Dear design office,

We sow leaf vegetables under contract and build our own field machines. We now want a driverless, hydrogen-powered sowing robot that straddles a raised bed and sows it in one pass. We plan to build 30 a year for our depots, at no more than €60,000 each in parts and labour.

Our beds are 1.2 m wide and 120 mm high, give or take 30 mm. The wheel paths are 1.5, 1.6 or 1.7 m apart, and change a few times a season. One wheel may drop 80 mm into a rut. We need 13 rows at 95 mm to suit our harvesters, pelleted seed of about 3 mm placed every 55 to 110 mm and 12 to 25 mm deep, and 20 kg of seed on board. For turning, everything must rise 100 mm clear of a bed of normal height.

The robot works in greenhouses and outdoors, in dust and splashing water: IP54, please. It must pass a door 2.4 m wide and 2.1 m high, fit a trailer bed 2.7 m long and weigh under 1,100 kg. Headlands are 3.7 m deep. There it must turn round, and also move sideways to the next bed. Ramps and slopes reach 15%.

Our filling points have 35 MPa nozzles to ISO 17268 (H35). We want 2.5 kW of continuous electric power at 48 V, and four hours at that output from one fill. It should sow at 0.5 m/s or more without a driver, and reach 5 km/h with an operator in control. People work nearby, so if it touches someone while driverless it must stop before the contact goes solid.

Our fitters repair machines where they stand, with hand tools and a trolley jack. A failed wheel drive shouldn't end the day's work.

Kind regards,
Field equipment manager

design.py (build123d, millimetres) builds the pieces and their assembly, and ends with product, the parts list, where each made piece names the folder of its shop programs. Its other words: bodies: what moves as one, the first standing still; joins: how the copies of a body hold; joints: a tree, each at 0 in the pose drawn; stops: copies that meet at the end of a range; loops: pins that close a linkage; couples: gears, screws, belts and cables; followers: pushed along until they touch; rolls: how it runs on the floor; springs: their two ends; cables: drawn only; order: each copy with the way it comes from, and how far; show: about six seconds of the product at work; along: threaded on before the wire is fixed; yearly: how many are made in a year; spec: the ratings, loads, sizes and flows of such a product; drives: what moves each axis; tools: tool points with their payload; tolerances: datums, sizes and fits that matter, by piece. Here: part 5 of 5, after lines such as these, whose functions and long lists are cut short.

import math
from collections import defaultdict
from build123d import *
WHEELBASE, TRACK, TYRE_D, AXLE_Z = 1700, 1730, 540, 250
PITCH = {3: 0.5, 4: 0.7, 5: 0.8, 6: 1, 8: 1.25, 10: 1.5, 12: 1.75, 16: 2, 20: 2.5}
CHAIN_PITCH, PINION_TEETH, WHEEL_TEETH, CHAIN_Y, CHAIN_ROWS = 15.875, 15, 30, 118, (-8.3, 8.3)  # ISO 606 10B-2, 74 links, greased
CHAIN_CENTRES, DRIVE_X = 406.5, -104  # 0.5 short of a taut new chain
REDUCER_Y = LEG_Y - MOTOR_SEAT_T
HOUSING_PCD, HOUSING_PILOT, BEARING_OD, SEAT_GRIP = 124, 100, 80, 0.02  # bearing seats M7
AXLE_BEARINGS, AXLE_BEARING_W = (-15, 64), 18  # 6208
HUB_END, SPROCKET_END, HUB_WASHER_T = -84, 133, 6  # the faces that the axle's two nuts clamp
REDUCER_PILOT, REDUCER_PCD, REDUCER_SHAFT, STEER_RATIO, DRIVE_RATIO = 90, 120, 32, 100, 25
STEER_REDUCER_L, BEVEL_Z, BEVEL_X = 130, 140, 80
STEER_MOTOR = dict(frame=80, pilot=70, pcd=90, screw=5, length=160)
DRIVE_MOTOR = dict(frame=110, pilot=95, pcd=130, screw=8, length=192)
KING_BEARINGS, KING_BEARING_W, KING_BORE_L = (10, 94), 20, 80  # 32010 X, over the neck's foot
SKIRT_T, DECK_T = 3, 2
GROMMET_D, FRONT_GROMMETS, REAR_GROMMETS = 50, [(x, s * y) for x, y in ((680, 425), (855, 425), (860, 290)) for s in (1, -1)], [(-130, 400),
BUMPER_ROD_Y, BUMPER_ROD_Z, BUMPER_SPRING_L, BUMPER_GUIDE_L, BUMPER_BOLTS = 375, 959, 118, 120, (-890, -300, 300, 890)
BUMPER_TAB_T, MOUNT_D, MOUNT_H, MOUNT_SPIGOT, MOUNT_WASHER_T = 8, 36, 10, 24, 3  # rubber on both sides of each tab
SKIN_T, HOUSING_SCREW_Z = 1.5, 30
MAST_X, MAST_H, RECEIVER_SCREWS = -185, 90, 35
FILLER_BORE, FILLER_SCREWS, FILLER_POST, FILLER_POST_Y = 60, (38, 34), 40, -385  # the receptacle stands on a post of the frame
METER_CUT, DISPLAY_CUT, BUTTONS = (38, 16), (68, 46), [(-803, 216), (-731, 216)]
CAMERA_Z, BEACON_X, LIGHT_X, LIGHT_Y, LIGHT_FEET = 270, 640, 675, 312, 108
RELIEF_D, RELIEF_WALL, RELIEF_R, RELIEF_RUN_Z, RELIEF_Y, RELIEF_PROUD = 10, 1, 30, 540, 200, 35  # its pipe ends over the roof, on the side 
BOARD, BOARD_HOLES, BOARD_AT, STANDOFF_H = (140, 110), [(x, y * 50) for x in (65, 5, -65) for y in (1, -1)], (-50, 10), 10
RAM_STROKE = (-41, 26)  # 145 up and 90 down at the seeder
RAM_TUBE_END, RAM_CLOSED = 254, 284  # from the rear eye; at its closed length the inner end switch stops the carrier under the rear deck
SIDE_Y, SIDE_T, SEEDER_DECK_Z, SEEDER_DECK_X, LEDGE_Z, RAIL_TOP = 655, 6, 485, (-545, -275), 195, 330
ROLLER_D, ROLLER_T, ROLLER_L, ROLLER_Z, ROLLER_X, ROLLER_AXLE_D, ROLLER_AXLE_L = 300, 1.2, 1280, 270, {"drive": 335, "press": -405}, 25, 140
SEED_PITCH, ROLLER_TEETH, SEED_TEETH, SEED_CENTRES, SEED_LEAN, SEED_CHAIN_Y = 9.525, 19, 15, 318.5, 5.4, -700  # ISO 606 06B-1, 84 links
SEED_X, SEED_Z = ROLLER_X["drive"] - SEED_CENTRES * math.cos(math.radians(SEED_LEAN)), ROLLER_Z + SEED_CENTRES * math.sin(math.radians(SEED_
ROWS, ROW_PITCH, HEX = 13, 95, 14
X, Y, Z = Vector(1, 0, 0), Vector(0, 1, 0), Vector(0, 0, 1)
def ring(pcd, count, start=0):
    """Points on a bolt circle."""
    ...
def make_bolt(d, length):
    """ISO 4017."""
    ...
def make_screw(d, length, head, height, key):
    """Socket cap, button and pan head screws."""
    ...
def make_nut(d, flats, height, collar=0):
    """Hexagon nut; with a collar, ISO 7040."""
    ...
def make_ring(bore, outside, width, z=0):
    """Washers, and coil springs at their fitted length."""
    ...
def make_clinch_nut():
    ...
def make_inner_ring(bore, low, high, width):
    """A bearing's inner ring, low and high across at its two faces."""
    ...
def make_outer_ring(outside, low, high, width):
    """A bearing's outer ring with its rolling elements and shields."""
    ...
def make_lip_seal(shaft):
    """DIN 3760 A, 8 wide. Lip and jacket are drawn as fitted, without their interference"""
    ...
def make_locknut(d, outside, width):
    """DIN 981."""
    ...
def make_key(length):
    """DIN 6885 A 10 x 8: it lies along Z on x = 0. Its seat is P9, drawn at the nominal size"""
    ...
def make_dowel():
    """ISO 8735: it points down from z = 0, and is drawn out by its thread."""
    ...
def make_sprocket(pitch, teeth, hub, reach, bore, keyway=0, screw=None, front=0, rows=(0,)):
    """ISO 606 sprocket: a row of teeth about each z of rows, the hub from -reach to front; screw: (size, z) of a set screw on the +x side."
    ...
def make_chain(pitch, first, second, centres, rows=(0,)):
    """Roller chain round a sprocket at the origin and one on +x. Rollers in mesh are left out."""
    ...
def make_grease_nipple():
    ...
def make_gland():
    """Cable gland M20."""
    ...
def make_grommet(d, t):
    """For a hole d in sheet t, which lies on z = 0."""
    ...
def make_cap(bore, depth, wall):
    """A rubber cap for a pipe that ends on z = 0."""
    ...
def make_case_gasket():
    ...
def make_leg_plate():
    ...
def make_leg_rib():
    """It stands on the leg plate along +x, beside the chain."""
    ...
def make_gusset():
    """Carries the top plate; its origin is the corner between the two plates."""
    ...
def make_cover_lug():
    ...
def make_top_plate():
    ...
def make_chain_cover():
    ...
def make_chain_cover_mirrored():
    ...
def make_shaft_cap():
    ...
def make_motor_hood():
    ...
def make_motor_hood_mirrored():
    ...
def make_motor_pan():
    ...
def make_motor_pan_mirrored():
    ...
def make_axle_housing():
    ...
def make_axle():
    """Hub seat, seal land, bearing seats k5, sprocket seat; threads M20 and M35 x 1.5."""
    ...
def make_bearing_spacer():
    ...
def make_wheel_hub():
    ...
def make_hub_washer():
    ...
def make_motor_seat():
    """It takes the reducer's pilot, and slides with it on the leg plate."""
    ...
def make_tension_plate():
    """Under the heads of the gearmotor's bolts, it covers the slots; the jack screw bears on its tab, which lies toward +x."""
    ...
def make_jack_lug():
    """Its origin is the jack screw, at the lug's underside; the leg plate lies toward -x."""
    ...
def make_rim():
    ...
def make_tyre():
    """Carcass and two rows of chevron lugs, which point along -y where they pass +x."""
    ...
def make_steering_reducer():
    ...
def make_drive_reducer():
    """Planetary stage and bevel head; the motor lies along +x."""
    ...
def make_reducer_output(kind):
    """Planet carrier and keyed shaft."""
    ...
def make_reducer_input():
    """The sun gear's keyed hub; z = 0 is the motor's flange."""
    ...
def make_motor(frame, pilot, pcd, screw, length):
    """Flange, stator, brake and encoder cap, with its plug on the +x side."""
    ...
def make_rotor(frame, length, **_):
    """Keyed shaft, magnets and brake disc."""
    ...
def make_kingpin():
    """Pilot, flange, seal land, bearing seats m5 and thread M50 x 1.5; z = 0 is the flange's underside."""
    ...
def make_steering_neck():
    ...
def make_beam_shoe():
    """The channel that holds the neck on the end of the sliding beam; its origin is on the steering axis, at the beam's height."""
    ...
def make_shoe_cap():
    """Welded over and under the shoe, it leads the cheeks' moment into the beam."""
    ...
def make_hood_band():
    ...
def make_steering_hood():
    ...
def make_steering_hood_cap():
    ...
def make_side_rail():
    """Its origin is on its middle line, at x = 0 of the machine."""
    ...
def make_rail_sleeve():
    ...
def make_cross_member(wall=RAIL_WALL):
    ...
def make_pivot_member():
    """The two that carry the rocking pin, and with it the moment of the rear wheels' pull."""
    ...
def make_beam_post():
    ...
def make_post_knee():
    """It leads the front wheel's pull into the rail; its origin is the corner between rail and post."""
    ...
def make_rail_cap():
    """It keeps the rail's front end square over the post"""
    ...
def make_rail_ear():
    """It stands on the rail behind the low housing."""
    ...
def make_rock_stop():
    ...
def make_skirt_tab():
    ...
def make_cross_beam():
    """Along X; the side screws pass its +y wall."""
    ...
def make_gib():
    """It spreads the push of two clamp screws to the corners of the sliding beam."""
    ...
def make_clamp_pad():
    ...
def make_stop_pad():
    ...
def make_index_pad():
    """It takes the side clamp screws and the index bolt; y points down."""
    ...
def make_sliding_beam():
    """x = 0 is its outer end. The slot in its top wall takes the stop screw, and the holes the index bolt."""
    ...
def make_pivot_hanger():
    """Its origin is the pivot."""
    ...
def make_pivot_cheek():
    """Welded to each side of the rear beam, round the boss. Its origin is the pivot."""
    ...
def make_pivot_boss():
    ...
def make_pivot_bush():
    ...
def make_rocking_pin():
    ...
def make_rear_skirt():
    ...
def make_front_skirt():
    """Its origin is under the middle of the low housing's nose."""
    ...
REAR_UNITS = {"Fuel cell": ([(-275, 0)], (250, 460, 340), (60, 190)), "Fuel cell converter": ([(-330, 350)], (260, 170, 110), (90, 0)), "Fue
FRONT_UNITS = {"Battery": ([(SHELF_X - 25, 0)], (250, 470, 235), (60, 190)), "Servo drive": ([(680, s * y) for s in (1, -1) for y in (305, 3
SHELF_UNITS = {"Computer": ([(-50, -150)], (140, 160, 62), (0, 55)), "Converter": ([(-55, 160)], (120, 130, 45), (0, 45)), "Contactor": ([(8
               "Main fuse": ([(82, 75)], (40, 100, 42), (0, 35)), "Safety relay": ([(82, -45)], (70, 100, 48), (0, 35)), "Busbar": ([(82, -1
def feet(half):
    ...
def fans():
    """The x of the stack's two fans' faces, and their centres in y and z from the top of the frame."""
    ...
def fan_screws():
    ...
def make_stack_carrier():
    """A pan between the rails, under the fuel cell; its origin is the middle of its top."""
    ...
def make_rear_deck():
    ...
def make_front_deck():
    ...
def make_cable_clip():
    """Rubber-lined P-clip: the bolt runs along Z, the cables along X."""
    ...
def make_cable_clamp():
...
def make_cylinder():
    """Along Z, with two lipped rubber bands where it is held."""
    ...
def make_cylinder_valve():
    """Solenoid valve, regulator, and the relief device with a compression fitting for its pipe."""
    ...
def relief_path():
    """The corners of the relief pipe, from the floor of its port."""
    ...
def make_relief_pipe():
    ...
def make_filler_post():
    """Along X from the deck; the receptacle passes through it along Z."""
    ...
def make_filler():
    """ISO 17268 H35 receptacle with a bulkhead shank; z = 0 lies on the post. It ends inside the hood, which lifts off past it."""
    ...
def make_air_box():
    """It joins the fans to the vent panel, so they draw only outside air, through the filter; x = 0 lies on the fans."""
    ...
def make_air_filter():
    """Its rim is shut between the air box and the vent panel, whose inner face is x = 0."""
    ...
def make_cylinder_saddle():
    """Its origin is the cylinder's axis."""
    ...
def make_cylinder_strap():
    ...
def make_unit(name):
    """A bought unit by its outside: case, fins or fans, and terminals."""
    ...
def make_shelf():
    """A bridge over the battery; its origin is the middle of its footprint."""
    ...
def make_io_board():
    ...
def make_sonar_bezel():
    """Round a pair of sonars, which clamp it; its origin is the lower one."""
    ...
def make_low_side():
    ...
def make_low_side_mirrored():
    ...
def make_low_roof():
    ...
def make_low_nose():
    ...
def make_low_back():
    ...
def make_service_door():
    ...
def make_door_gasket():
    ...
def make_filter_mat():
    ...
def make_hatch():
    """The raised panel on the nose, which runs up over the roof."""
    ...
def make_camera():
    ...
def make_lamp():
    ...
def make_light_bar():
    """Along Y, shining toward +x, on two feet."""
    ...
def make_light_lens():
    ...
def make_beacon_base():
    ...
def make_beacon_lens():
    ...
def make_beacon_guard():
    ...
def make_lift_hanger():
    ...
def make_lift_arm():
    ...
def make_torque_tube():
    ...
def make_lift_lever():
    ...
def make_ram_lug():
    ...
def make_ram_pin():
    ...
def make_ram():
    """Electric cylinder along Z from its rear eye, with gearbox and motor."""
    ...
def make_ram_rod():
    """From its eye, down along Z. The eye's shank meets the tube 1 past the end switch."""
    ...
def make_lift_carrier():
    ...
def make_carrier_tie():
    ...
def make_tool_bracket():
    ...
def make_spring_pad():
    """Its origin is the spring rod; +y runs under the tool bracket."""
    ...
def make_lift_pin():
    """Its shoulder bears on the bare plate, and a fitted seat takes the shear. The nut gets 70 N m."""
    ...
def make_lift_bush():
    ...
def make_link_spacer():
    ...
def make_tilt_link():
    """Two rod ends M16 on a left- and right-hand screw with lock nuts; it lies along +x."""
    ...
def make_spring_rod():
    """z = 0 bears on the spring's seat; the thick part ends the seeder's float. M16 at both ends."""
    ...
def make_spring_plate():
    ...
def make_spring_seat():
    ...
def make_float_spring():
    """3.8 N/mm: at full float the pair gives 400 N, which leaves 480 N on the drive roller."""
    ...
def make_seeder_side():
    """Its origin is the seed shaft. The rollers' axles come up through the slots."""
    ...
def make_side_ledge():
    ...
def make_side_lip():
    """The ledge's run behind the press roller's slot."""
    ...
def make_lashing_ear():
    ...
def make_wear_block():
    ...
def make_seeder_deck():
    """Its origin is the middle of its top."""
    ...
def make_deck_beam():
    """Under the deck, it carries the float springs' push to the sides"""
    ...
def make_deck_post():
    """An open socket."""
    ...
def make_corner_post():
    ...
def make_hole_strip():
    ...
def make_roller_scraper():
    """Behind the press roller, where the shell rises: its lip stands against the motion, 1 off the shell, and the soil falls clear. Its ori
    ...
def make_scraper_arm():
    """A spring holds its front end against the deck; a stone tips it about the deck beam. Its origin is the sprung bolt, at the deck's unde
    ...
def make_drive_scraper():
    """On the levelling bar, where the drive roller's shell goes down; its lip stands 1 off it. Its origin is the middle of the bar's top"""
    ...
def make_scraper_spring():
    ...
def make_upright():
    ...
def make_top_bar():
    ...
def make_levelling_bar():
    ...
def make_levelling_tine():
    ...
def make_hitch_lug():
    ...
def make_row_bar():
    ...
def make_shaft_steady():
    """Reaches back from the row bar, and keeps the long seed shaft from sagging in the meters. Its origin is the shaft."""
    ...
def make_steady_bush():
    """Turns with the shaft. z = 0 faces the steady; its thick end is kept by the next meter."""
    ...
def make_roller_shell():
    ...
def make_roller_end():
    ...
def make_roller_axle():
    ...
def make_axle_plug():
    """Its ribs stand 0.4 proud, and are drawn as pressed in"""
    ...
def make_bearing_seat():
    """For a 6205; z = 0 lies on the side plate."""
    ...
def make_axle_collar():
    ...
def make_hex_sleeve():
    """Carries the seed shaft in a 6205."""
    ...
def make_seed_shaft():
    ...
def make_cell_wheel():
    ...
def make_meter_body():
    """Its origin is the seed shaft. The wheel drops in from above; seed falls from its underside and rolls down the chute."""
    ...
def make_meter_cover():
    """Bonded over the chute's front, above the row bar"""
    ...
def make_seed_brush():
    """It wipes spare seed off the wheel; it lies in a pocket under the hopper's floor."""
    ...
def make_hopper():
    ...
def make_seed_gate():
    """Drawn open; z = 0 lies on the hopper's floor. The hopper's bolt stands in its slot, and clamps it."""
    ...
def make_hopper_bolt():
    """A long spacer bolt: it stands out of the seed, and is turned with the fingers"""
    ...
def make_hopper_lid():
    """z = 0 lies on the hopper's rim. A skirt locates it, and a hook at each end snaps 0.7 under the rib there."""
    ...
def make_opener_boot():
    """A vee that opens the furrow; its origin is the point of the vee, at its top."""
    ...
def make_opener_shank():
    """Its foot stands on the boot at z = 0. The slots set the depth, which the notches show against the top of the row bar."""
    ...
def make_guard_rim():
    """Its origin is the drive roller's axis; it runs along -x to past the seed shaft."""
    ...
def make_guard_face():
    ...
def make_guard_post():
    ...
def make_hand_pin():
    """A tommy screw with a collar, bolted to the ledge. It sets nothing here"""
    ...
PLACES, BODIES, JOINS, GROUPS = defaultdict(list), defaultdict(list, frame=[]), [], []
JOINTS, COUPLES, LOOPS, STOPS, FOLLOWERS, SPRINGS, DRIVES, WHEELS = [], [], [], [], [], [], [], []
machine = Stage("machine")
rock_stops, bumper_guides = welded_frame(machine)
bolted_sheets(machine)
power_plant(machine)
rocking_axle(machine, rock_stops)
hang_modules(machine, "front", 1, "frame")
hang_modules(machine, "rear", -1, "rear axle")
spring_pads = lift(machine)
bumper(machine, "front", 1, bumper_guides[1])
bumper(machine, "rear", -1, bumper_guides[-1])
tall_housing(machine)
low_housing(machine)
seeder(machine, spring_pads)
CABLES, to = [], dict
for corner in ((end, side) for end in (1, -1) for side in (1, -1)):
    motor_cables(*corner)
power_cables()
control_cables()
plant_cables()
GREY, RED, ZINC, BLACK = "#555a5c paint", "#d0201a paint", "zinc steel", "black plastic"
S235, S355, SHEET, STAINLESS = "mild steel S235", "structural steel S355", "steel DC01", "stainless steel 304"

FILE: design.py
MADE = [
    (S355, GREY, ["Leg plate", "Gusset", "Top plate", "Axle housing", "Steering neck", "Sliding beam", "Cross beam", "Pivot hanger", "Pivot boss", "Lift hanger", "Lift arm",
                  "Torque tube", "Lift lever", "Ram lug", "Lift carrier", "Carrier tie", "Tool bracket", "Spring pad", "Beam shoe", "Shoe cap", "Beam post", "Pivot member", "Pivot cheek",
                  "Leg rib", "Post knee"]),
    (S355, RED, ["Hitch lug"]),
    (S355, ZINC, ["Hub washer", "Motor seat", "Tension plate"]),
    ("wear steel 450 HB", ZINC, ["Gib"]),
    (S235, GREY, ["Cover lug", "Shaft cap", "Hood band", "Side rail", "Cross member", "Rock stop", "Skirt tab", "Clamp pad", "Stop pad", "Index pad", "Rear skirt", "Front skirt",
                  "Rail sleeve", "Bumper bar", "Bumper sleeve", "Bumper tab", "Bumper guide", "Bumper arm", "Jack lug", "Rail cap", "Rail ear", "Filler post"]),
    (SHEET, GREY, ["Chain cover", "Chain cover mirrored", "Motor hood", "Motor hood mirrored", "Motor pan", "Motor pan mirrored", "Steering hood", "Steering hood cap", "Stack carrier",
                   "Rear deck", "Front deck", "Shelf"]),
    (SHEET, RED, ["Tall hood", "Tall end", "Vent panel", "Antenna mast", "Low side", "Low side mirrored", "Low roof", "Low nose", "Low back", "Hatch", "Guard rim", "Guard face", "Service door"]),
    (S235, RED, ["Tall frame", "Seeder side", "Side ledge", "Lashing ear", "Seeder deck", "Deck post", "Corner post", "Hole strip", "Upright", "Top bar", "Levelling bar", "Levelling tine",
                 "Deck beam", "Shaft steady", "Row bar", "Guard post", "Side lip", "Drive scraper"]),
    ("alloy steel 42CrMo4", GREY, ["Kingpin", "Wheel hub"]),
    ("alloy steel 42CrMo4", ZINC, ["Axle", "Rocking pin", "Lift pin", "Ram pin"]),
    ("steel C45", ZINC, ["Bumper rod", "Spring rod", "Hex sleeve", "Seed shaft"]),
    (S235, ZINC, ["Bearing spacer", "Link spacer", "Spring plate", "Spring seat", "Wear block", "Bearing seat", "Axle collar"]),
    (S355, "black paint", ["Opener boot", "Opener shank"]),
    (STAINLESS, "stainless steel", ["Roller shell", "Roller end", "Roller axle", "Roller scraper", "Scraper arm", "Seed gate", "Cylinder strap"]),
    ("stainless steel 316", "stainless steel", ["Relief pipe"]),
    ("aluminium 5052-H32", "aluminium", ["Air box"]),
    ("aluminium 6061-T6", "aluminium", ["Cylinder saddle"]),
    ("phosphor bronze", "bronze", ["Pivot bush", "Lift bush"]),
    ("spring steel", ZINC, ["Bumper spring", "Float spring", "Scraper spring"]),
    ("acetal (POM)", "white plastic", ["Cell wheel", "Steady bush"]),
    ("ASA", "#2a55c8 plastic", ["Meter body", "Meter cover"]),
    ("ASA", BLACK, ["Sonar bezel"]),
    ("PC", "clear", ["Hopper", "Hopper lid"]),
    ("FR4", "green plastic", ["IO board"]),
]


def thread(d, start, way, length, male=False, pitch=None):
    return {"male": male, "d": d, "pitch": pitch or PITCH[d], "from": Vector(start), "to": Vector(start) + way * length}


def bought(name, grams, finish="steel", material="steel", threads=(), **words):
    return {"bought": name, "grams": grams, "finish": finish, "material": material, **({"threads": list(threads)} if threads else {}), **words}


def unit(piece, name, grams, finish, more=()):
    half = {**REAR_UNITS, **FRONT_UNITS, **SHELF_UNITS}[piece][2]
    return {piece: bought(name, grams, finish, "aluminium", [*(thread(6, (*p, 0), Z, 14) for p in feet(half)), *more])}


def motor_threads(plane, motor):
    return [thread(motor["screw"], plane.from_local_coords(p), -plane.z_dir, 16) for p in ring(motor["pcd"], 4, 45)]


STEER_GEAR, DRIVE_GEAR = "planetary reducer 100 frame 100:1 230 N m, long shaft", "right-angle planetary reducer 100 frame 25:1 300 N m"
STEER_SERVO, DRIVE_SERVO = "servo motor 48 V 750 W 2.39 N m 3000 rpm IP65 with brake and absolute encoder", "servo motor 48 V 1900 W 6 N m 3000 rpm IP65 with brake 8 N m and encoder"
WHEEL, RAM = "wheel with lugged tyre 21 x 6-10, 5 x 114.3", f"electric linear actuator 24 V 12 A 8000 N 9 mm/s stroke 100, closed length {RAM_CLOSED}, IP66, self-locking, with end switches and CAN feedback"
BEACON, LIGHT, VESSEL = "LED beacon 24 V 6 W with wire guard", "LED light bar 24 V 18 W", "hydrogen cylinder type III 35 MPa 35 l with solenoid valve 24 V, relief device and regulator"
TAPER = "taper roller bearing 32010 X 50 x 80 x 20"
BALL, SEEDER_BALL = "ball bearing 6208-2RS C3 40 x 80 x 18", "ball bearing 6205-2RS C3 25 x 52 x 15"  # clearance C3, as both rings are pressed
BOUGHT = {
    "Steering reducer": bought(STEER_GEAR, 3600, "aluminium", threads=motor_threads(Plane((0, 0, -STEER_REDUCER_L), X, -Z), STEER_MOTOR)),
    "Steering reducer output": bought(STEER_GEAR, 2300), "Steering reducer input": bought(STEER_GEAR, 200),
    "Drive reducer": bought(DRIVE_GEAR, 6200, "aluminium", threads=[*motor_threads(Plane((BEVEL_X, 0, -BEVEL_Z), Z, X), DRIVE_MOTOR), *(thread(8, (*p, 0), -Z, 14) for p in ring(REDUCER_PCD, 4, 45))]),
    "Drive reducer output": bought(DRIVE_GEAR, 2900), "Drive reducer input": bought(DRIVE_GEAR, 200),
    "Steering motor": bought(STEER_SERVO, 2500, "black paint"), "Steering motor rotor": bought(STEER_SERVO, 900),
    "Drive motor": bought(DRIVE_SERVO, 5200, "black paint"), "Drive motor rotor": bought(DRIVE_SERVO, 1800),
    "Kingpin bearing inner": bought(TAPER, 160), "Kingpin bearing outer": bought(TAPER, 220), "Axle bearing inner": bought(BALL, 120), "Axle bearing outer": bought(BALL, 250),
    "Seeder bearing inner": bought(SEEDER_BALL, 45), "Seeder bearing outer": bought(SEEDER_BALL, 85),
    "Kingpin seal": bought("shaft seal DIN 3760 A 60 x 80 x 8", 25, "black rubber", "rubber NBR"), "Axle seal": bought("shaft seal DIN 3760 A 50 x 80 x 8", 30, "black rubber", "rubber NBR"),
    "Kingpin nut": bought("self-locking bearing nut KM10 M50 x 1.5", 130, threads=[thread(50, (0, 0, 0), Z, 11, pitch=1.5)]),
    "Axle nut": bought("self-locking bearing nut KM7 M35 x 1.5", 60, threads=[thread(35, (0, 0, 0), Z, 8, pitch=1.5)]),
    "Key 70": bought("parallel key DIN 6885 A 10 x 8 x 70", 43), "Key 45": bought("parallel key DIN 6885 A 10 x 8 x 45", 27),
    "Dowel": bought("dowel pin with internal thread ISO 8735 10 x 22", 11), "Wide washer M12": bought("washer ISO 7093 13 x 37 x 3", 22, ZINC),
    "Rubber mount": bought("centre-bonded rubber mount 36 x 14 with steel sleeve for M12", 25, "black rubber", "rubber NR"),
    "Hopper bolt": bought("hexagon spacer bolt M4 x 120, 7 across flats", 40, ZINC, threads=[thread(4, (0, 0, 0), -Z, 10, True)]),
    "Drive sprocket": bought("sprocket ISO 606 10B-2 z15 hardened, bore 32 with keyway", 930, threads=[thread(8, (28.5, 0, -20), -X, 9)]),
    "Wheel sprocket": bought("sprocket ISO 606 10B-2 z30 hardened, hub on both sides, bore 38 with keyway", 3200),
    "Roller sprocket": bought("sprocket ISO 606 06B-1 z19, bore 25", 260, threads=[thread(8, (21, 0, -14), -X, 8.5)]),
    "Seed sprocket": bought("sprocket ISO 606 06B-1 z15, hexagon bore 14", 120, threads=[thread(6, (16, 0, -11), -X, 9)]),
    "Drive chain": bought("roller chain ISO 606 10B-2, 74 links", 2150, "blackened steel"), "Seed chain": bought("roller chain ISO 606 06B-1, 84 links", 330, "blackened steel"),
    "Rim": bought(WHEEL, 3800, "#d8d9de paint"), "Tyre": bought(WHEEL, 6200, "#3a3833 rubber", "rubber NR"),
    "Ram": bought(RAM, 4000, "aluminium"), "Ram rod": bought(RAM, 900, "chrome"),
    "Tilt link": bought("adjustable link with two rod ends ISO 12240-4 M16", 620, ZINC), "Hand pin": bought("tommy screw M10 with collar", 390, ZINC, threads=[thread(10, (0, 0, -2), -Z, 18, True)]),
    "Gland": bought("cable gland M20 x 1.5 IP68", 18, BLACK, "PA6", [thread(20, (0, 0, 0), -Z, 8, True, 1.5)]),
    "Gland nut": bought("gland nut M20 x 1.5", 4, BLACK, "PA6", [thread(20, (0, 0, 0), Z, 6, pitch=1.5)]),
    "Grommet": bought("rubber grommet 50", 6, "black rubber", "rubber EPDM"), "Cable clip": bought("rubber-lined cable clip 50", 60, ZINC), "Cable clamp": bought("rubber-lined cable clamp 8", 10, ZINC),
    "Safety edge": bought("safety bumper edge 24 V, 2 m, two-channel", 2600, "#4a4a4e rubber", "rubber EPDM", [thread(8, (x, 0, 0), Y, 13) for x in BUMPER_BOLTS]),
    "Case gasket": bought("foam tape EPDM 8 x 3, self-adhesive", 7, "black rubber", "foam"), "Door gasket": bought("foam tape EPDM 20 x 3, self-adhesive", 14, "black rubber", "foam"),
    "Air filter": bought("panel air filter ISO ePM10 with foam rim, 872 x 329 x 19", 700, "#3b3835 rubber", "foam"), "Filter mat": bought("filter mat ISO coarse 180 x 150 x 8 with adhesive rim", 8, "#3b3835 rubber", "foam"),
    "Pipe grommet": bought("rubber grommet 15", 1, "black rubber", "rubber EPDM"), "Rain cap": bought("blow-off rain cap for a vent pipe 10", 1, "black rubber", "rubber EPDM"),
    "Grease nipple": bought("grease nipple DIN 71412 A M6", 4, ZINC, threads=[thread(6, (0, 0, 0), -Z, 6, True)]), "Axle plug": bought("tube plug 25 x 3", 3, BLACK, "HDPE"),
    "Panel grommet": bought("oval rubber grommet 44 x 58", 6, "black rubber", "rubber EPDM"),
    "Roof grommet": bought("rubber grommet 12", 1, "black rubber", "rubber EPDM"), "Drain grommet": bought("rubber grommet 14", 1, "black rubber", "rubber EPDM"),
    "Tube plug": bought("tube plug 60 x 40", 15, BLACK, "HDPE"), "Seed brush": bought("nylon strip brush 25", 5, BLACK, "PA6"),
    "Cylinder": bought(VESSEL, 21000, "#2c2e31 paint", "aluminium"), "Cylinder valve": bought(VESSEL, 1600, "aluminium"),
    **unit("Fuel cell", "air-cooled PEM fuel cell stack 3000 W with two guarded fans 24 V 70 W and purge valve", 16000, "#30343a paint",
           [thread(6, (fans()[0] - REAR_UNITS["Fuel cell"][0][0][0], y, z - DECK_T), -X, 14) for y, z in fan_screws()]),
    **unit("Fuel cell converter", "fuel cell DC/DC converter 3000 W, 54 V out, IP65", 4500, "aluminium"), **unit("Fuel cell controller", "fuel cell controller 24 V 10 W, IP65, CAN", 1200, "black paint"),
    **unit("Battery", "LiFePO4 battery 48 V 100 Ah 300 A, 600 A for 10 s, with BMS, thermistors, CAN and remote on/off", 42000, "#27508c paint"),
    **unit("Servo drive", "two-axis servo drive 48 V 100 A + 40 A peak, IP54, CAN, safe torque off, safely limited speed, brake outputs", 1600, "black paint"),
    **unit("Computer", "navigation computer 24 V 40 W with inertial unit and radio", 1500, "aluminium"), **unit("Converter", "DC/DC converter 48 V to 24 V 30 A, IP65, with fused terminal block and one switched way", 1000, "aluminium"),
    **unit("Contactor", "DC contactor 48 V 400 A with precharge, coil 24 V", 450, BLACK), **unit("Main fuse", "two-pole fuse box 80 V with cover, ways of 300, 63 and 25 A", 300, BLACK),
    **unit("Safety relay", "two-channel safety relay 24 V", 220, "#e0b818 plastic"), **unit("Busbar", "two-pole busbar 400 A with four fused ways of 125 A and cover", 450, BLACK),
    "Receiver": bought("RTK satellite receiver 24 V 5 W", 1200, "white plastic", "ASA", [thread(6, (*p, 0), Z, 12) for p in feet((RECEIVER_SCREWS, RECEIVER_SCREWS))]),
    "Filler": bought("hydrogen filling receptacle ISO 17268 H35, bulkhead M20 x 1.5", 320, "stainless steel", "stainless steel 316", [thread(20, (0, 0, -FILLER_POST + 6), -Z, 20, True, 1.5)]),
    "Filler nut": bought("bulkhead nut M20 x 1.5", 35, "stainless steel", "stainless steel 316", [thread(20, (0, 0, 0), Z, 10, pitch=1.5)]),
    "Filler flange": bought("filler flange 60 with four screw holes", 130, "black paint", "aluminium"), "Filler cap": bought("rubber dust plug 60", 40, "black rubber", "rubber EPDM"),
    **{f"{piece}{more}": bought(name, grams, finish, "ABS") for piece, name, mass in (("Display", "touch display 24 V 5 W 4.3 inch", 300), ("Meter", "battery meter 24 V, CAN", 60))
       for more, grams, finish in (("", mass, "#2b2b30 plastic"), (" glass", mass / 10, "#8d9099 plastic" if piece == "Display" else BLACK), (" clip", 15, BLACK))},
    "Button": bought("push button 24 V M18 IP67", 25, "stainless steel", threads=[thread(18, (0, 0, 0), -Z, 18, True, 1)]),
    "Sonar": bought("ultrasonic sensor 24 V M18", 30, BLACK, "PBT-GF30", [thread(18, (0, 0, 0), -Z, 18, True, 1)]),
    "Stop button": bought("emergency stop button 24 V, two contacts, 22 mm", 60, "#b01414 plastic", "PA6", [thread(22, (0, 0, 0), -Z, 16, True, 1)]),
    **{f"Panel nut M{d}": bought(f"panel nut M{d} x 1", 6, ZINC, threads=[thread(d, (0, 0, 0), Z, 4, pitch=1)]) for d in (18, 22)},
    "Leak sensor": bought("hydrogen leak sensor 24 V", 70, BLACK, "PBT-GF30", [thread(6, (x, 0, 0), Z, 12) for x in (30, -30)]),
    "Camera": bought("depth camera 24 V 6 W IP67", 450, "#303236 paint", "aluminium", [thread(5, (x, 0, 0), Z, 12) for x in (45, -45)]),
    "Lamp": bought("LED marker lamp 24 V 5 W", 140, "#2e2a2a plastic", "PC", [thread(5, (x, 0, 0), Z, 12) for x in (55, -55)]),
    "Light bar": bought(LIGHT, 520, "black paint", "aluminium", [thread(6, (0, s * LIGHT_FEET, 0), Z, 12) for s in (1, -1)]), "Light lens": bought(LIGHT, 20, "#b9bcc2 plastic", "PC"),
    "Beacon base": bought(BEACON, 220, BLACK, "ABS", [thread(6, (*p, 0), Z, 12) for p in ring(70, 3)]), "Beacon lens": bought(BEACON, 90, "#ff4a3a plastic", "PC"), "Beacon guard": bought(BEACON, 90, "chrome"),
    "Clinch nut": {"bought": "CLINCH M6"}, "Standoff": {"bought": f"STANDOFF M3x{STANDOFF_H}"}, "Insert M4x8": {"bought": "INSERT M4x8"},
}
STANDARDS = {"Bolt": "ISO4017", "Cap screw": "ISO4762", "Button screw": "ISO7380", "Set screw": "ISO4026", "Nut": "ISO4032", "Thin nut": "ISO4035", "Lock nut": "ISO7040", "Washer": "ISO7089"}
PIECES = {name: {"folder": name.lower().replace(" ", "_"), "material": material, "finish": finish} for material, finish, names in MADE for name in names} | BOUGHT
PIECES |= {name: {"bought": f"{STANDARDS[name.rpartition(' ')[0]]} {name.rpartition(' ')[2]}", "finish": ZINC} for name in PLACES if name not in PIECES}


def steered(front, rear, crossed=1):
    """Steering angles of the front and the rear axle; crossed: -1 turns left and right against each other."""
    return {f"{end} {side} steering": angle * s for end, angle in (("front", front), ("rear", rear)) for side, s in (("left", crossed), ("right", 1))}


SPIN = round(math.degrees(math.atan2(WHEELBASE, TRACK)), 1)
RELIEF_FOOT = PLACES["Relief pipe"][0].position
product = {
    "name": "Hydrogen sowing robot",
    "yearly": 30,
    "pieces": PIECES,
    "bodies": dict(BODIES),
    "joins": JOINS,
    "joints": JOINTS,
    "stops": STOPS,
    "loops": LOOPS,
    "couples": COUPLES,
    "followers": FOLLOWERS,
    "springs": SPRINGS,
    "drives": DRIVES,
    "tools": [{"on": "Seeder deck-1", "at": machine.point((SEED_X - 60, 0, SEEDER_DECK_Z)), "payload_kg": 20}],  # seed in the hoppers
    "rolls": {"along": [1, 0, 0], "wheels": WHEELS},
    "cables": CABLES,
    "tolerances": {"together": [["Steering neck", "Beam shoe"]]},
    "order": GROUPS + machine.steps,
    "show": [
        {"move": {"roll": 700, "drive roller": 267, "press roller": 267}, "seconds": 1.6},
        {"move": {"lift": RAM_STROKE[0]}, "seconds": 1},
        {"move": steered(SPIN, -SPIN, -1), "seconds": 1},
        {"move": steered(60, 60), "seconds": 1},
        {"move": steered(0, 0), "seconds": 0.8},
        {"move": {"lift": 0}, "seconds": 0.8},
    ],
    # The tall housing takes in only filtered air; its outlet slots are open, and the electrics behind them are sealed units.
    # The relief pipe sees about 40 bar behind the relief device's 2 mm throat.
    "spec": {"grams": 800000, "volts": 48, "watts": 2500, "ip": 54,
             "flows": [{"of": "hydrogen", "bar": 40, "in": RELIEF_FOOT + Z * 5, "out": RELIEF_FOOT + Vector(relief_path()[-1]) - Z * 5, "bore": RELIEF_D - 2 * RELIEF_WALL}]},
}


def copies(name, piece):
    return [place * piece for place in PLACES[name]]


if __name__ == "__main__":
    assembly = Compound(children=[
        *copies("Side rail", make_side_rail()),  # Side rail
        *copies("Pivot member", make_pivot_member()),  # Pivot member
        *copies("Cross member", make_cross_member()),  # Cross member
        *copies("Beam post", make_beam_post()),  # Beam post
        *copies("Post knee", make_post_knee()),  # Post knee
        *copies("Rail cap", make_rail_cap()),  # Rail cap
        *copies("Rail ear", make_rail_ear()),  # Rail ear
        *copies("Rock stop", make_rock_stop()),  # Rock stop
        *copies("Rail sleeve", make_rail_sleeve()),  # Rail sleeve
        *copies("Skirt tab", make_skirt_tab()),  # Skirt tab
        *copies("Lift hanger", make_lift_hanger()),  # Lift hanger
        *copies("Ram lug", make_ram_lug()),  # Ram lug
        *copies("Bumper guide", make_bumper_guide()),  # Bumper guide
        *copies("Bumper arm", make_bumper_arm()),  # Bumper arm
        *copies("Pivot hanger", make_pivot_hanger()),  # Pivot hanger
        *copies("Cover lug", make_cover_lug()),  # Cover lug
        *copies("Cross beam", make_cross_beam()),  # Cross beam
        *copies("Clamp pad", make_clamp_pad()),  # Clamp pad
        *copies("Stop pad", make_stop_pad()),  # Stop pad
        *copies("Index pad", make_index_pad()),  # Index pad
        *copies("Gib", make_gib()),  # Gib
        *copies("Rear deck", make_rear_deck()),  # Rear deck
        *copies("Front deck", make_front_deck()),  # Front deck
        *copies("Stack carrier", make_stack_carrier()),  # Stack carrier
        *copies("Rear skirt", make_rear_skirt()),  # Rear skirt
        *copies("Front skirt", make_front_skirt()),  # Front skirt
        *copies("Cylinder saddle", make_cylinder_saddle()),  # Cylinder saddle
        *copies("Cylinder strap", make_cylinder_strap()),  # Cylinder strap
        *copies("Relief pipe", make_relief_pipe()),  # Relief pipe
        *copies("Filler post", make_filler_post()),  # Filler post
        *copies("Air box", make_air_box()),  # Air box
        *copies("Shelf", make_shelf()),  # Shelf
        *copies("IO board", make_io_board()),  # IO board
        *copies("Pivot boss", make_pivot_boss()),  # Pivot boss
        *copies("Pivot cheek", make_pivot_cheek()),  # Pivot cheek
        *copies("Pivot bush", make_pivot_bush()),  # Pivot bush
        *copies("Rocking pin", make_rocking_pin()),  # Rocking pin
        *copies("Leg plate", make_leg_plate()),  # Leg plate
        *copies("Gusset", make_gusset()),  # Gusset
        *copies("Leg rib", make_leg_rib()),  # Leg rib
        *copies("Jack lug", make_jack_lug()),  # Jack lug
        *copies("Axle housing", make_axle_housing()),  # Axle housing
        *copies("Axle", make_axle()),  # Axle
        *copies("Bearing spacer", make_bearing_spacer()),  # Bearing spacer
        *copies("Wheel hub", make_wheel_hub()),  # Wheel hub
        *copies("Hub washer", make_hub_washer()),  # Hub washer
        *copies("Motor seat", make_motor_seat()),  # Motor seat
        *copies("Tension plate", make_tension_plate()),  # Tension plate
        *copies("Motor hood", make_motor_hood()),  # Motor hood
        *copies("Motor pan", make_motor_pan()),  # Motor pan
        *copies("Chain cover", make_chain_cover()),  # Chain cover
        *copies("Shaft cap", make_shaft_cap()),  # Shaft cap
        *copies("Top plate", make_top_plate()),  # Top plate
        *copies("Kingpin", make_kingpin()),  # Kingpin
        *copies("Steering neck", make_steering_neck()),  # Steering neck
        *copies("Hood band", make_hood_band()),  # Hood band
        *copies("Sliding beam", make_sliding_beam()),  # Sliding beam
        *copies("Beam shoe", make_beam_shoe()),  # Beam shoe
        *copies("Shoe cap", make_shoe_cap()),  # Shoe cap
        *copies("Steering hood cap", make_steering_hood_cap()),  # Steering hood cap
        *copies("Steering hood", make_steering_hood()),  # Steering hood
        *copies("Motor hood mirrored", make_motor_hood_mirrored()),  # Motor hood mirrored
        *copies("Motor pan mirrored", make_motor_pan_mirrored()),  # Motor pan mirrored
        *copies("Chain cover mirrored", make_chain_cover_mirrored()),  # Chain cover mirrored
        *copies("Torque tube", make_torque_tube()),  # Torque tube
        *copies("Lift lever", make_lift_lever()),  # Lift lever
        *copies("Lift arm", make_lift_arm()),  # Lift arm
        *copies("Lift bush", make_lift_bush()),  # Lift bush
        *copies("Lift pin", make_lift_pin()),  # Lift pin
        *copies("Ram pin", make_ram_pin()),  # Ram pin
        *copies("Carrier tie", make_carrier_tie()),  # Carrier tie
        *copies("Lift carrier", make_lift_carrier()),  # Lift carrier
        *copies("Tool bracket", make_tool_bracket()),  # Tool bracket
        *copies("Spring pad", make_spring_pad()),  # Spring pad
        *copies("Link spacer", make_link_spacer()),  # Link spacer
        *copies("Bumper bar", make_bumper_bar()),  # Bumper bar
        *copies("Bumper tab", make_bumper_tab()),  # Bumper tab
        *copies("Bumper sleeve", make_bumper_sleeve()),  # Bumper sleeve
        *copies("Bumper rod", make_bumper_rod()),  # Bumper rod
        *copies("Bumper spring", make_bumper_spring()),  # Bumper spring
        *copies("Tall hood", make_tall_hood()),  # Tall hood
        *copies("Tall end", make_tall_end()),  # Tall end
        *copies("Tall frame", make_tall_frame()),  # Tall frame
        *copies("Antenna mast", make_antenna_mast()),  # Antenna mast
        *copies("Vent panel", make_vent_panel()),  # Vent panel
        *copies("Low roof", make_low_roof()),  # Low roof
        *copies("Low nose", make_low_nose()),  # Low nose
        *copies("Low side", make_low_side()),  # Low side
        *copies("Low side mirrored", make_low_side_mirrored()),  # Low side mirrored
        *copies("Low back", make_low_back()),  # Low back
        *copies("Service door", make_service_door()),  # Service door
        *copies("Sonar bezel", make_sonar_bezel()),  # Sonar bezel
        *copies("Hatch", make_hatch()),  # Hatch
        *copies("Row bar", make_row_bar()),  # Row bar
        *copies("Seeder side", make_seeder_side()),  # Seeder side
        *copies("Seeder deck", make_seeder_deck()),  # Seeder deck
        *copies("Deck beam", make_deck_beam()),  # Deck beam
        *copies("Shaft steady", make_shaft_steady()),  # Shaft steady
        *copies("Levelling bar", make_levelling_bar()),  # Levelling bar
        *copies("Levelling tine", make_levelling_tine()),  # Levelling tine
        *copies("Drive scraper", make_drive_scraper()),  # Drive scraper
        *copies("Upright", make_upright()),  # Upright
        *copies("Top bar", make_top_bar()),  # Top bar
        *copies("Hitch lug", make_hitch_lug()),  # Hitch lug
        *copies("Side ledge", make_side_ledge()),  # Side ledge
        *copies("Side lip", make_side_lip()),  # Side lip
        *copies("Lashing ear", make_lashing_ear()),  # Lashing ear
        *copies("Corner post", make_corner_post()),  # Corner post
        *copies("Hole strip", make_hole_strip()),  # Hole strip
        *copies("Deck post", make_deck_post()),  # Deck post
        *copies("Guard post", make_guard_post()),  # Guard post
        *copies("Wear block", make_wear_block()),  # Wear block
        *copies("Spring plate", make_spring_plate()),  # Spring plate
        *copies("Spring seat", make_spring_seat()),  # Spring seat
        *copies("Spring rod", make_spring_rod()),  # Spring rod
        *copies("Float spring", make_float_spring()),  # Float spring
        *copies("Roller scraper", make_roller_scraper()),  # Roller scraper
        *copies("Scraper arm", make_scraper_arm()),  # Scraper arm
        *copies("Scraper spring", make_scraper_spring()),  # Scraper spring
        *copies("Steady bush", make_steady_bush()),  # Steady bush
        *copies("Meter body", make_meter_body()),  # Meter body
        *copies("Meter cover", make_meter_cover()),  # Meter cover
        *copies("Opener shank", make_opener_shank()),  # Opener shank
        *copies("Opener boot", make_opener_boot()),  # Opener boot
        *copies("Cell wheel", make_cell_wheel()),  # Cell wheel
        *copies("Seed shaft", make_seed_shaft()),  # Seed shaft
        *copies("Roller axle", make_roller_axle()),  # Roller axle
        *copies("Roller end", make_roller_end()),  # Roller end
        *copies("Roller shell", make_roller_shell()),  # Roller shell
        *copies("Bearing seat", make_bearing_seat()),  # Bearing seat
        *copies("Axle collar", make_axle_collar()),  # Axle collar
        *copies("Hex sleeve", make_hex_sleeve()),  # Hex sleeve
        *copies("Guard face", make_guard_face()),  # Guard face
        *copies("Guard rim", make_guard_rim()),  # Guard rim
        *copies("Hopper", make_hopper()),  # Hopper
        *copies("Seed gate", make_seed_gate()),  # Seed gate
        *copies("Hopper lid", make_hopper_lid()),  # Hopper lid
        *copies("Cable clamp", make_cable_clamp()),  # Cable clamp
        *copies("Clinch nut", make_clinch_nut()),  # Clinch nut
        *copies("Grommet", make_grommet(GROMMET_D, DECK_T)),  # Grommet
        *copies("Drain grommet", make_grommet(14, DECK_T)),  # Drain grommet
        *copies("Lamp", make_lamp()),  # Lamp
        *copies("Cable clip", make_cable_clip()),  # Cable clip
        *copies("Fuel cell", make_unit("Fuel cell")),  # Fuel cell
        *copies("Fuel cell converter", make_unit("Fuel cell converter")),  # Fuel cell converter
        *copies("Fuel cell controller", make_unit("Fuel cell controller")),  # Fuel cell controller
        *copies("Cylinder", make_cylinder()),  # Cylinder
        *copies("Cylinder valve", make_cylinder_valve()),  # Cylinder valve
        *copies("Battery", make_unit("Battery")),  # Battery
        *copies("Servo drive", make_unit("Servo drive")),  # Servo drive
        *copies("Standoff", make_ring(3, 4.2, STANDOFF_H)),  # Standoff
        *copies("Computer", make_unit("Computer")),  # Computer
        *copies("Converter", make_unit("Converter")),  # Converter
        *copies("Contactor", make_unit("Contactor")),  # Contactor
        *copies("Main fuse", make_unit("Main fuse")),  # Main fuse
        *copies("Safety relay", make_unit("Safety relay")),  # Safety relay
        *copies("Busbar", make_unit("Busbar")),  # Busbar
        *copies("Grease nipple", make_grease_nipple()),  # Grease nipple
        *copies("Case gasket", make_case_gasket()),  # Case gasket
        *copies("Door gasket", make_door_gasket()),  # Door gasket
        *copies("Filter mat", make_filter_mat()),  # Filter mat
        *copies("Air filter", make_air_filter()),  # Air filter
        *copies("Axle bearing outer", make_outer_ring(BEARING_OD, 53, 53, AXLE_BEARING_W)),  # Axle bearing outer
        *copies("Axle bearing inner", make_inner_ring(40, 53, 53, AXLE_BEARING_W)),  # Axle bearing inner
        *copies("Axle seal", make_lip_seal(50)),  # Axle seal
        *copies("Key 45", make_key(45)),  # Key 45
        *copies("Key 70", make_key(70)),  # Key 70
        *copies("Drive reducer", make_drive_reducer()),  # Drive reducer
        *copies("Drive reducer output", make_reducer_output("Drive")),  # Drive reducer output
        *copies("Drive reducer input", make_reducer_input()),  # Drive reducer input
        *copies("Drive motor", make_motor(**DRIVE_MOTOR)),  # Drive motor
        *copies("Drive motor rotor", make_rotor(**DRIVE_MOTOR)),  # Drive motor rotor
        *copies("Drive sprocket", make_sprocket(CHAIN_PITCH, PINION_TEETH, (54, 57), CHAIN_Y - REDUCER_Y - 12, REDUCER_SHAFT, 19.3, (8, -20), CHAIN_ROWS[1], CHAIN_ROWS)),  # Drive sprocket
        *copies("Wheel sprocket", make_sprocket(CHAIN_PITCH, WHEEL_TEETH, (52, 75), CHAIN_Y - AXLE_BEARINGS[1] - AXLE_BEARING_W, 38, 22.3, front=SPROCKET_END - CHAIN_Y, rows=CHAIN_ROWS)),  # Wheel sprocket
        *copies("Axle nut", make_locknut(35, 52, 8)),  # Axle nut
        *copies("Drive chain", make_chain(CHAIN_PITCH, WHEEL_TEETH, PINION_TEETH, CHAIN_CENTRES, CHAIN_ROWS)),  # Drive chain
        *copies("Gland", make_gland()),  # Gland
        *copies("Gland nut", make_nut(20, 26, 6)),  # Gland nut

        *copies("Kingpin bearing outer", make_outer_ring(BEARING_OD, 65, 58, KING_BEARING_W)),  # Kingpin bearing outer
        *copies("Kingpin bearing inner", make_inner_ring(50, 65, 58, KING_BEARING_W)),  # Kingpin bearing inner
        *copies("Kingpin seal", make_lip_seal(60)),  # Kingpin seal
        *copies("Kingpin nut", make_locknut(50, 70, 11)),  # Kingpin nut
        *copies("Dowel", make_dowel()),  # Dowel
        *copies("Steering reducer", make_steering_reducer()),  # Steering reducer
        *copies("Steering reducer output", make_reducer_output("Steering")),  # Steering reducer output
        *copies("Steering reducer input", make_reducer_input()),  # Steering reducer input
        *copies("Steering motor", make_motor(**STEER_MOTOR)),  # Steering motor
        *copies("Steering motor rotor", make_rotor(**STEER_MOTOR)),  # Steering motor rotor
        *copies("Rim", make_rim()),  # Rim
        *copies("Tyre", make_tyre()),  # Tyre
        *copies("Ram", make_ram()),  # Ram
        *copies("Ram rod", make_ram_rod()),  # Ram rod
        *copies("Tilt link", make_tilt_link()),  # Tilt link
        *copies("Safety edge", make_safety_edge()),  # Safety edge
        *copies("Tube plug", make_tube_plug()),  # Tube plug
        *copies("Rubber mount", make_rubber_mount()),  # Rubber mount
        *copies("Receiver", make_receiver()),  # Receiver
        *copies("Filler", make_filler()),  # Filler
        *copies("Filler nut", make_nut(20, 30, 10)),  # Filler nut
        *copies("Filler flange", make_filler_flange()),  # Filler flange
        *copies("Filler cap", make_filler_cap()),  # Filler cap
        *copies("Pipe grommet", make_grommet(RELIEF_D + 5, SKIN_T)),  # Pipe grommet
        *copies("Rain cap", make_cap(RELIEF_D - 0.3, 14, 1.5)),  # Rain cap
        *copies("Meter", make_instrument(*METER_CUT, 8, 14, 24)),  # Meter
        *copies("Meter glass", make_instrument_glass(*METER_CUT)),  # Meter glass
        *copies("Meter clip", make_instrument_clip(*METER_CUT)),  # Meter clip
        *copies("Display", make_instrument(*DISPLAY_CUT, 9, 6, 32)),  # Display
        *copies("Display glass", make_instrument_glass(*DISPLAY_CUT)),  # Display glass
        *copies("Display clip", make_instrument_clip(*DISPLAY_CUT)),  # Display clip
        *copies("Button", make_button(23)),  # Button
        *copies("Panel nut M18", make_nut(18, 24, 4)),  # Panel nut M18
        *copies("Leak sensor", make_sensor()),  # Leak sensor
        *copies("Panel grommet", make_panel_grommet()),  # Panel grommet
        *copies("Stop button", make_stop_button()),  # Stop button
        *copies("Panel nut M22", make_nut(22, 27, 4)),  # Panel nut M22
        *copies("Light bar", make_light_bar()),  # Light bar
        *copies("Light lens", make_light_lens()),  # Light lens
        *copies("Sonar", make_button(28)),  # Sonar
        *copies("Roof grommet", make_grommet(12, SKIN_T)),  # Roof grommet
        *copies("Beacon base", make_beacon_base()),  # Beacon base
        *copies("Beacon lens", make_beacon_lens()),  # Beacon lens
        *copies("Beacon guard", make_beacon_guard()),  # Beacon guard
        *copies("Camera", make_camera()),  # Camera
        *copies("Hand pin", make_hand_pin()),  # Hand pin
        *copies("Seed brush", make_seed_brush()),  # Seed brush
        *copies("Hopper bolt", make_hopper_bolt()),  # Hopper bolt
        *copies("Axle plug", make_axle_plug()),  # Axle plug
        *copies("Seeder bearing outer", make_outer_ring(52, 33.6, 33.6, 15)),  # Seeder bearing outer
        *copies("Seeder bearing inner", make_inner_ring(25, 33.6, 33.6, 15)),  # Seeder bearing inner
        *copies("Seed sprocket", make_sprocket(SEED_PITCH, SEED_TEETH, (30, 32), 17, HEX + 0.06, screw=(6, -11))),  # Seed sprocket
        *copies("Roller sprocket", make_sprocket(SEED_PITCH, ROLLER_TEETH, (32, 42), 31, ROLLER_AXLE_D + 0.02, screw=(8, -14))),  # Roller sprocket
        *copies("Seed chain", make_chain(SEED_PITCH, ROLLER_TEETH, SEED_TEETH, SEED_CENTRES)),  # Seed chain
        *copies("Bolt M8x12", make_bolt(8, 12)),  # Bolt M8x12
        *copies("Cap screw M5x12", make_screw(5, 12, 8.5, 5, 4)),  # Cap screw M5x12
        *copies("Bolt M10x70", make_bolt(10, 70)),  # Bolt M10x70
        *copies("Lock nut M10", make_nut(10, 16, 8.4, 3)),  # Lock nut M10
        *copies("Bolt M10x16", make_bolt(10, 16)),  # Bolt M10x16
        *copies("Cap screw M6x12", make_screw(6, 12, 10, 6, 5)),  # Cap screw M6x12
        *copies("Bolt M8x16", make_bolt(8, 16)),  # Bolt M8x16
        *copies("Cap screw M3x8", make_screw(3, 8, 5.5, 3, 2.5)),  # Cap screw M3x8
        *copies("Washer M20", make_ring(21, 37, 3)),  # Washer M20
        *copies("Lock nut M20", make_nut(20, 30, 18, 6)),  # Lock nut M20
        *copies("Bolt M10x20", make_bolt(10, 20)),  # Bolt M10x20
        *copies("Cap screw M8x20", make_screw(8, 20, 13, 8, 6)),  # Cap screw M8x20
        *copies("Bolt M8x20", make_bolt(8, 20)),  # Bolt M8x20
        *copies("Bolt M8x35", make_bolt(8, 35)),  # Bolt M8x35
        *copies("Thin nut M8", make_nut(8, 13, 4)),  # Thin nut M8
        *copies("Set screw M8x10", make_ring(0, 8, 10, -10)),  # Set screw M8x10
        *copies("Bolt M10x50", make_bolt(10, 50)),  # Bolt M10x50
        *copies("Bolt M10x25", make_bolt(10, 25)),  # Bolt M10x25
        *copies("Bolt M6x16", make_bolt(6, 16)),  # Bolt M6x16
        *copies("Cap screw M5x20", make_screw(5, 20, 8.5, 5, 4)),  # Cap screw M5x20
        *copies("Bolt M12x20", make_bolt(12, 20)),  # Bolt M12x20
        *copies("Button screw M6x10", make_screw(6, 10, 10.5, 3.3, 4)),  # Button screw M6x10
        *copies("Thin nut M10", make_nut(10, 16, 5)),  # Thin nut M10
        *copies("Lock nut M16", make_nut(16, 24, 14.8, 4.8)),  # Lock nut M16
        *copies("Washer M12", make_ring(13, 24, 2.5)),  # Washer M12
        *copies("Wide washer M12", make_ring(13, 37, MOUNT_WASHER_T)),  # Wide washer M12
        *copies("Lock nut M12", make_nut(12, 18, 10.8, 3.6)),  # Lock nut M12
        *copies("Washer M10", make_ring(10.5, 20, 2)),  # Washer M10
        *copies("Bolt M16x80", make_bolt(16, 80)),  # Bolt M16x80
        *copies("Bolt M16x65", make_bolt(16, 65)),  # Bolt M16x65
        *copies("Bolt M8x50", make_bolt(8, 50)),  # Bolt M8x50
        *copies("Bolt M12x50", make_bolt(12, 50)),  # Bolt M12x50
        *copies("Cap screw M5x16", make_screw(5, 16, 8.5, 5, 4)),  # Cap screw M5x16
        *copies("Nut M5", make_nut(5, 8, 4.7)),  # Nut M5
        *copies("Bolt M6x10", make_bolt(6, 10)),  # Bolt M6x10
        *copies("Washer M5", make_ring(5.3, 10, 1)),  # Washer M5
        *copies("Cap screw M6x16", make_screw(6, 16, 10, 6, 5)),  # Cap screw M6x16
        *copies("Set screw M6x10", make_ring(0, 6, 10, -10)),  # Set screw M6x10
        *copies("Insert M4x8", make_ring(4, 5, 8, -8)),  # Insert M4x8
        *copies("Washer M16", make_ring(17, 30, 3)),  # Washer M16
        *copies("Nut M16", make_nut(16, 24, 14.8)),  # Nut M16
    ])
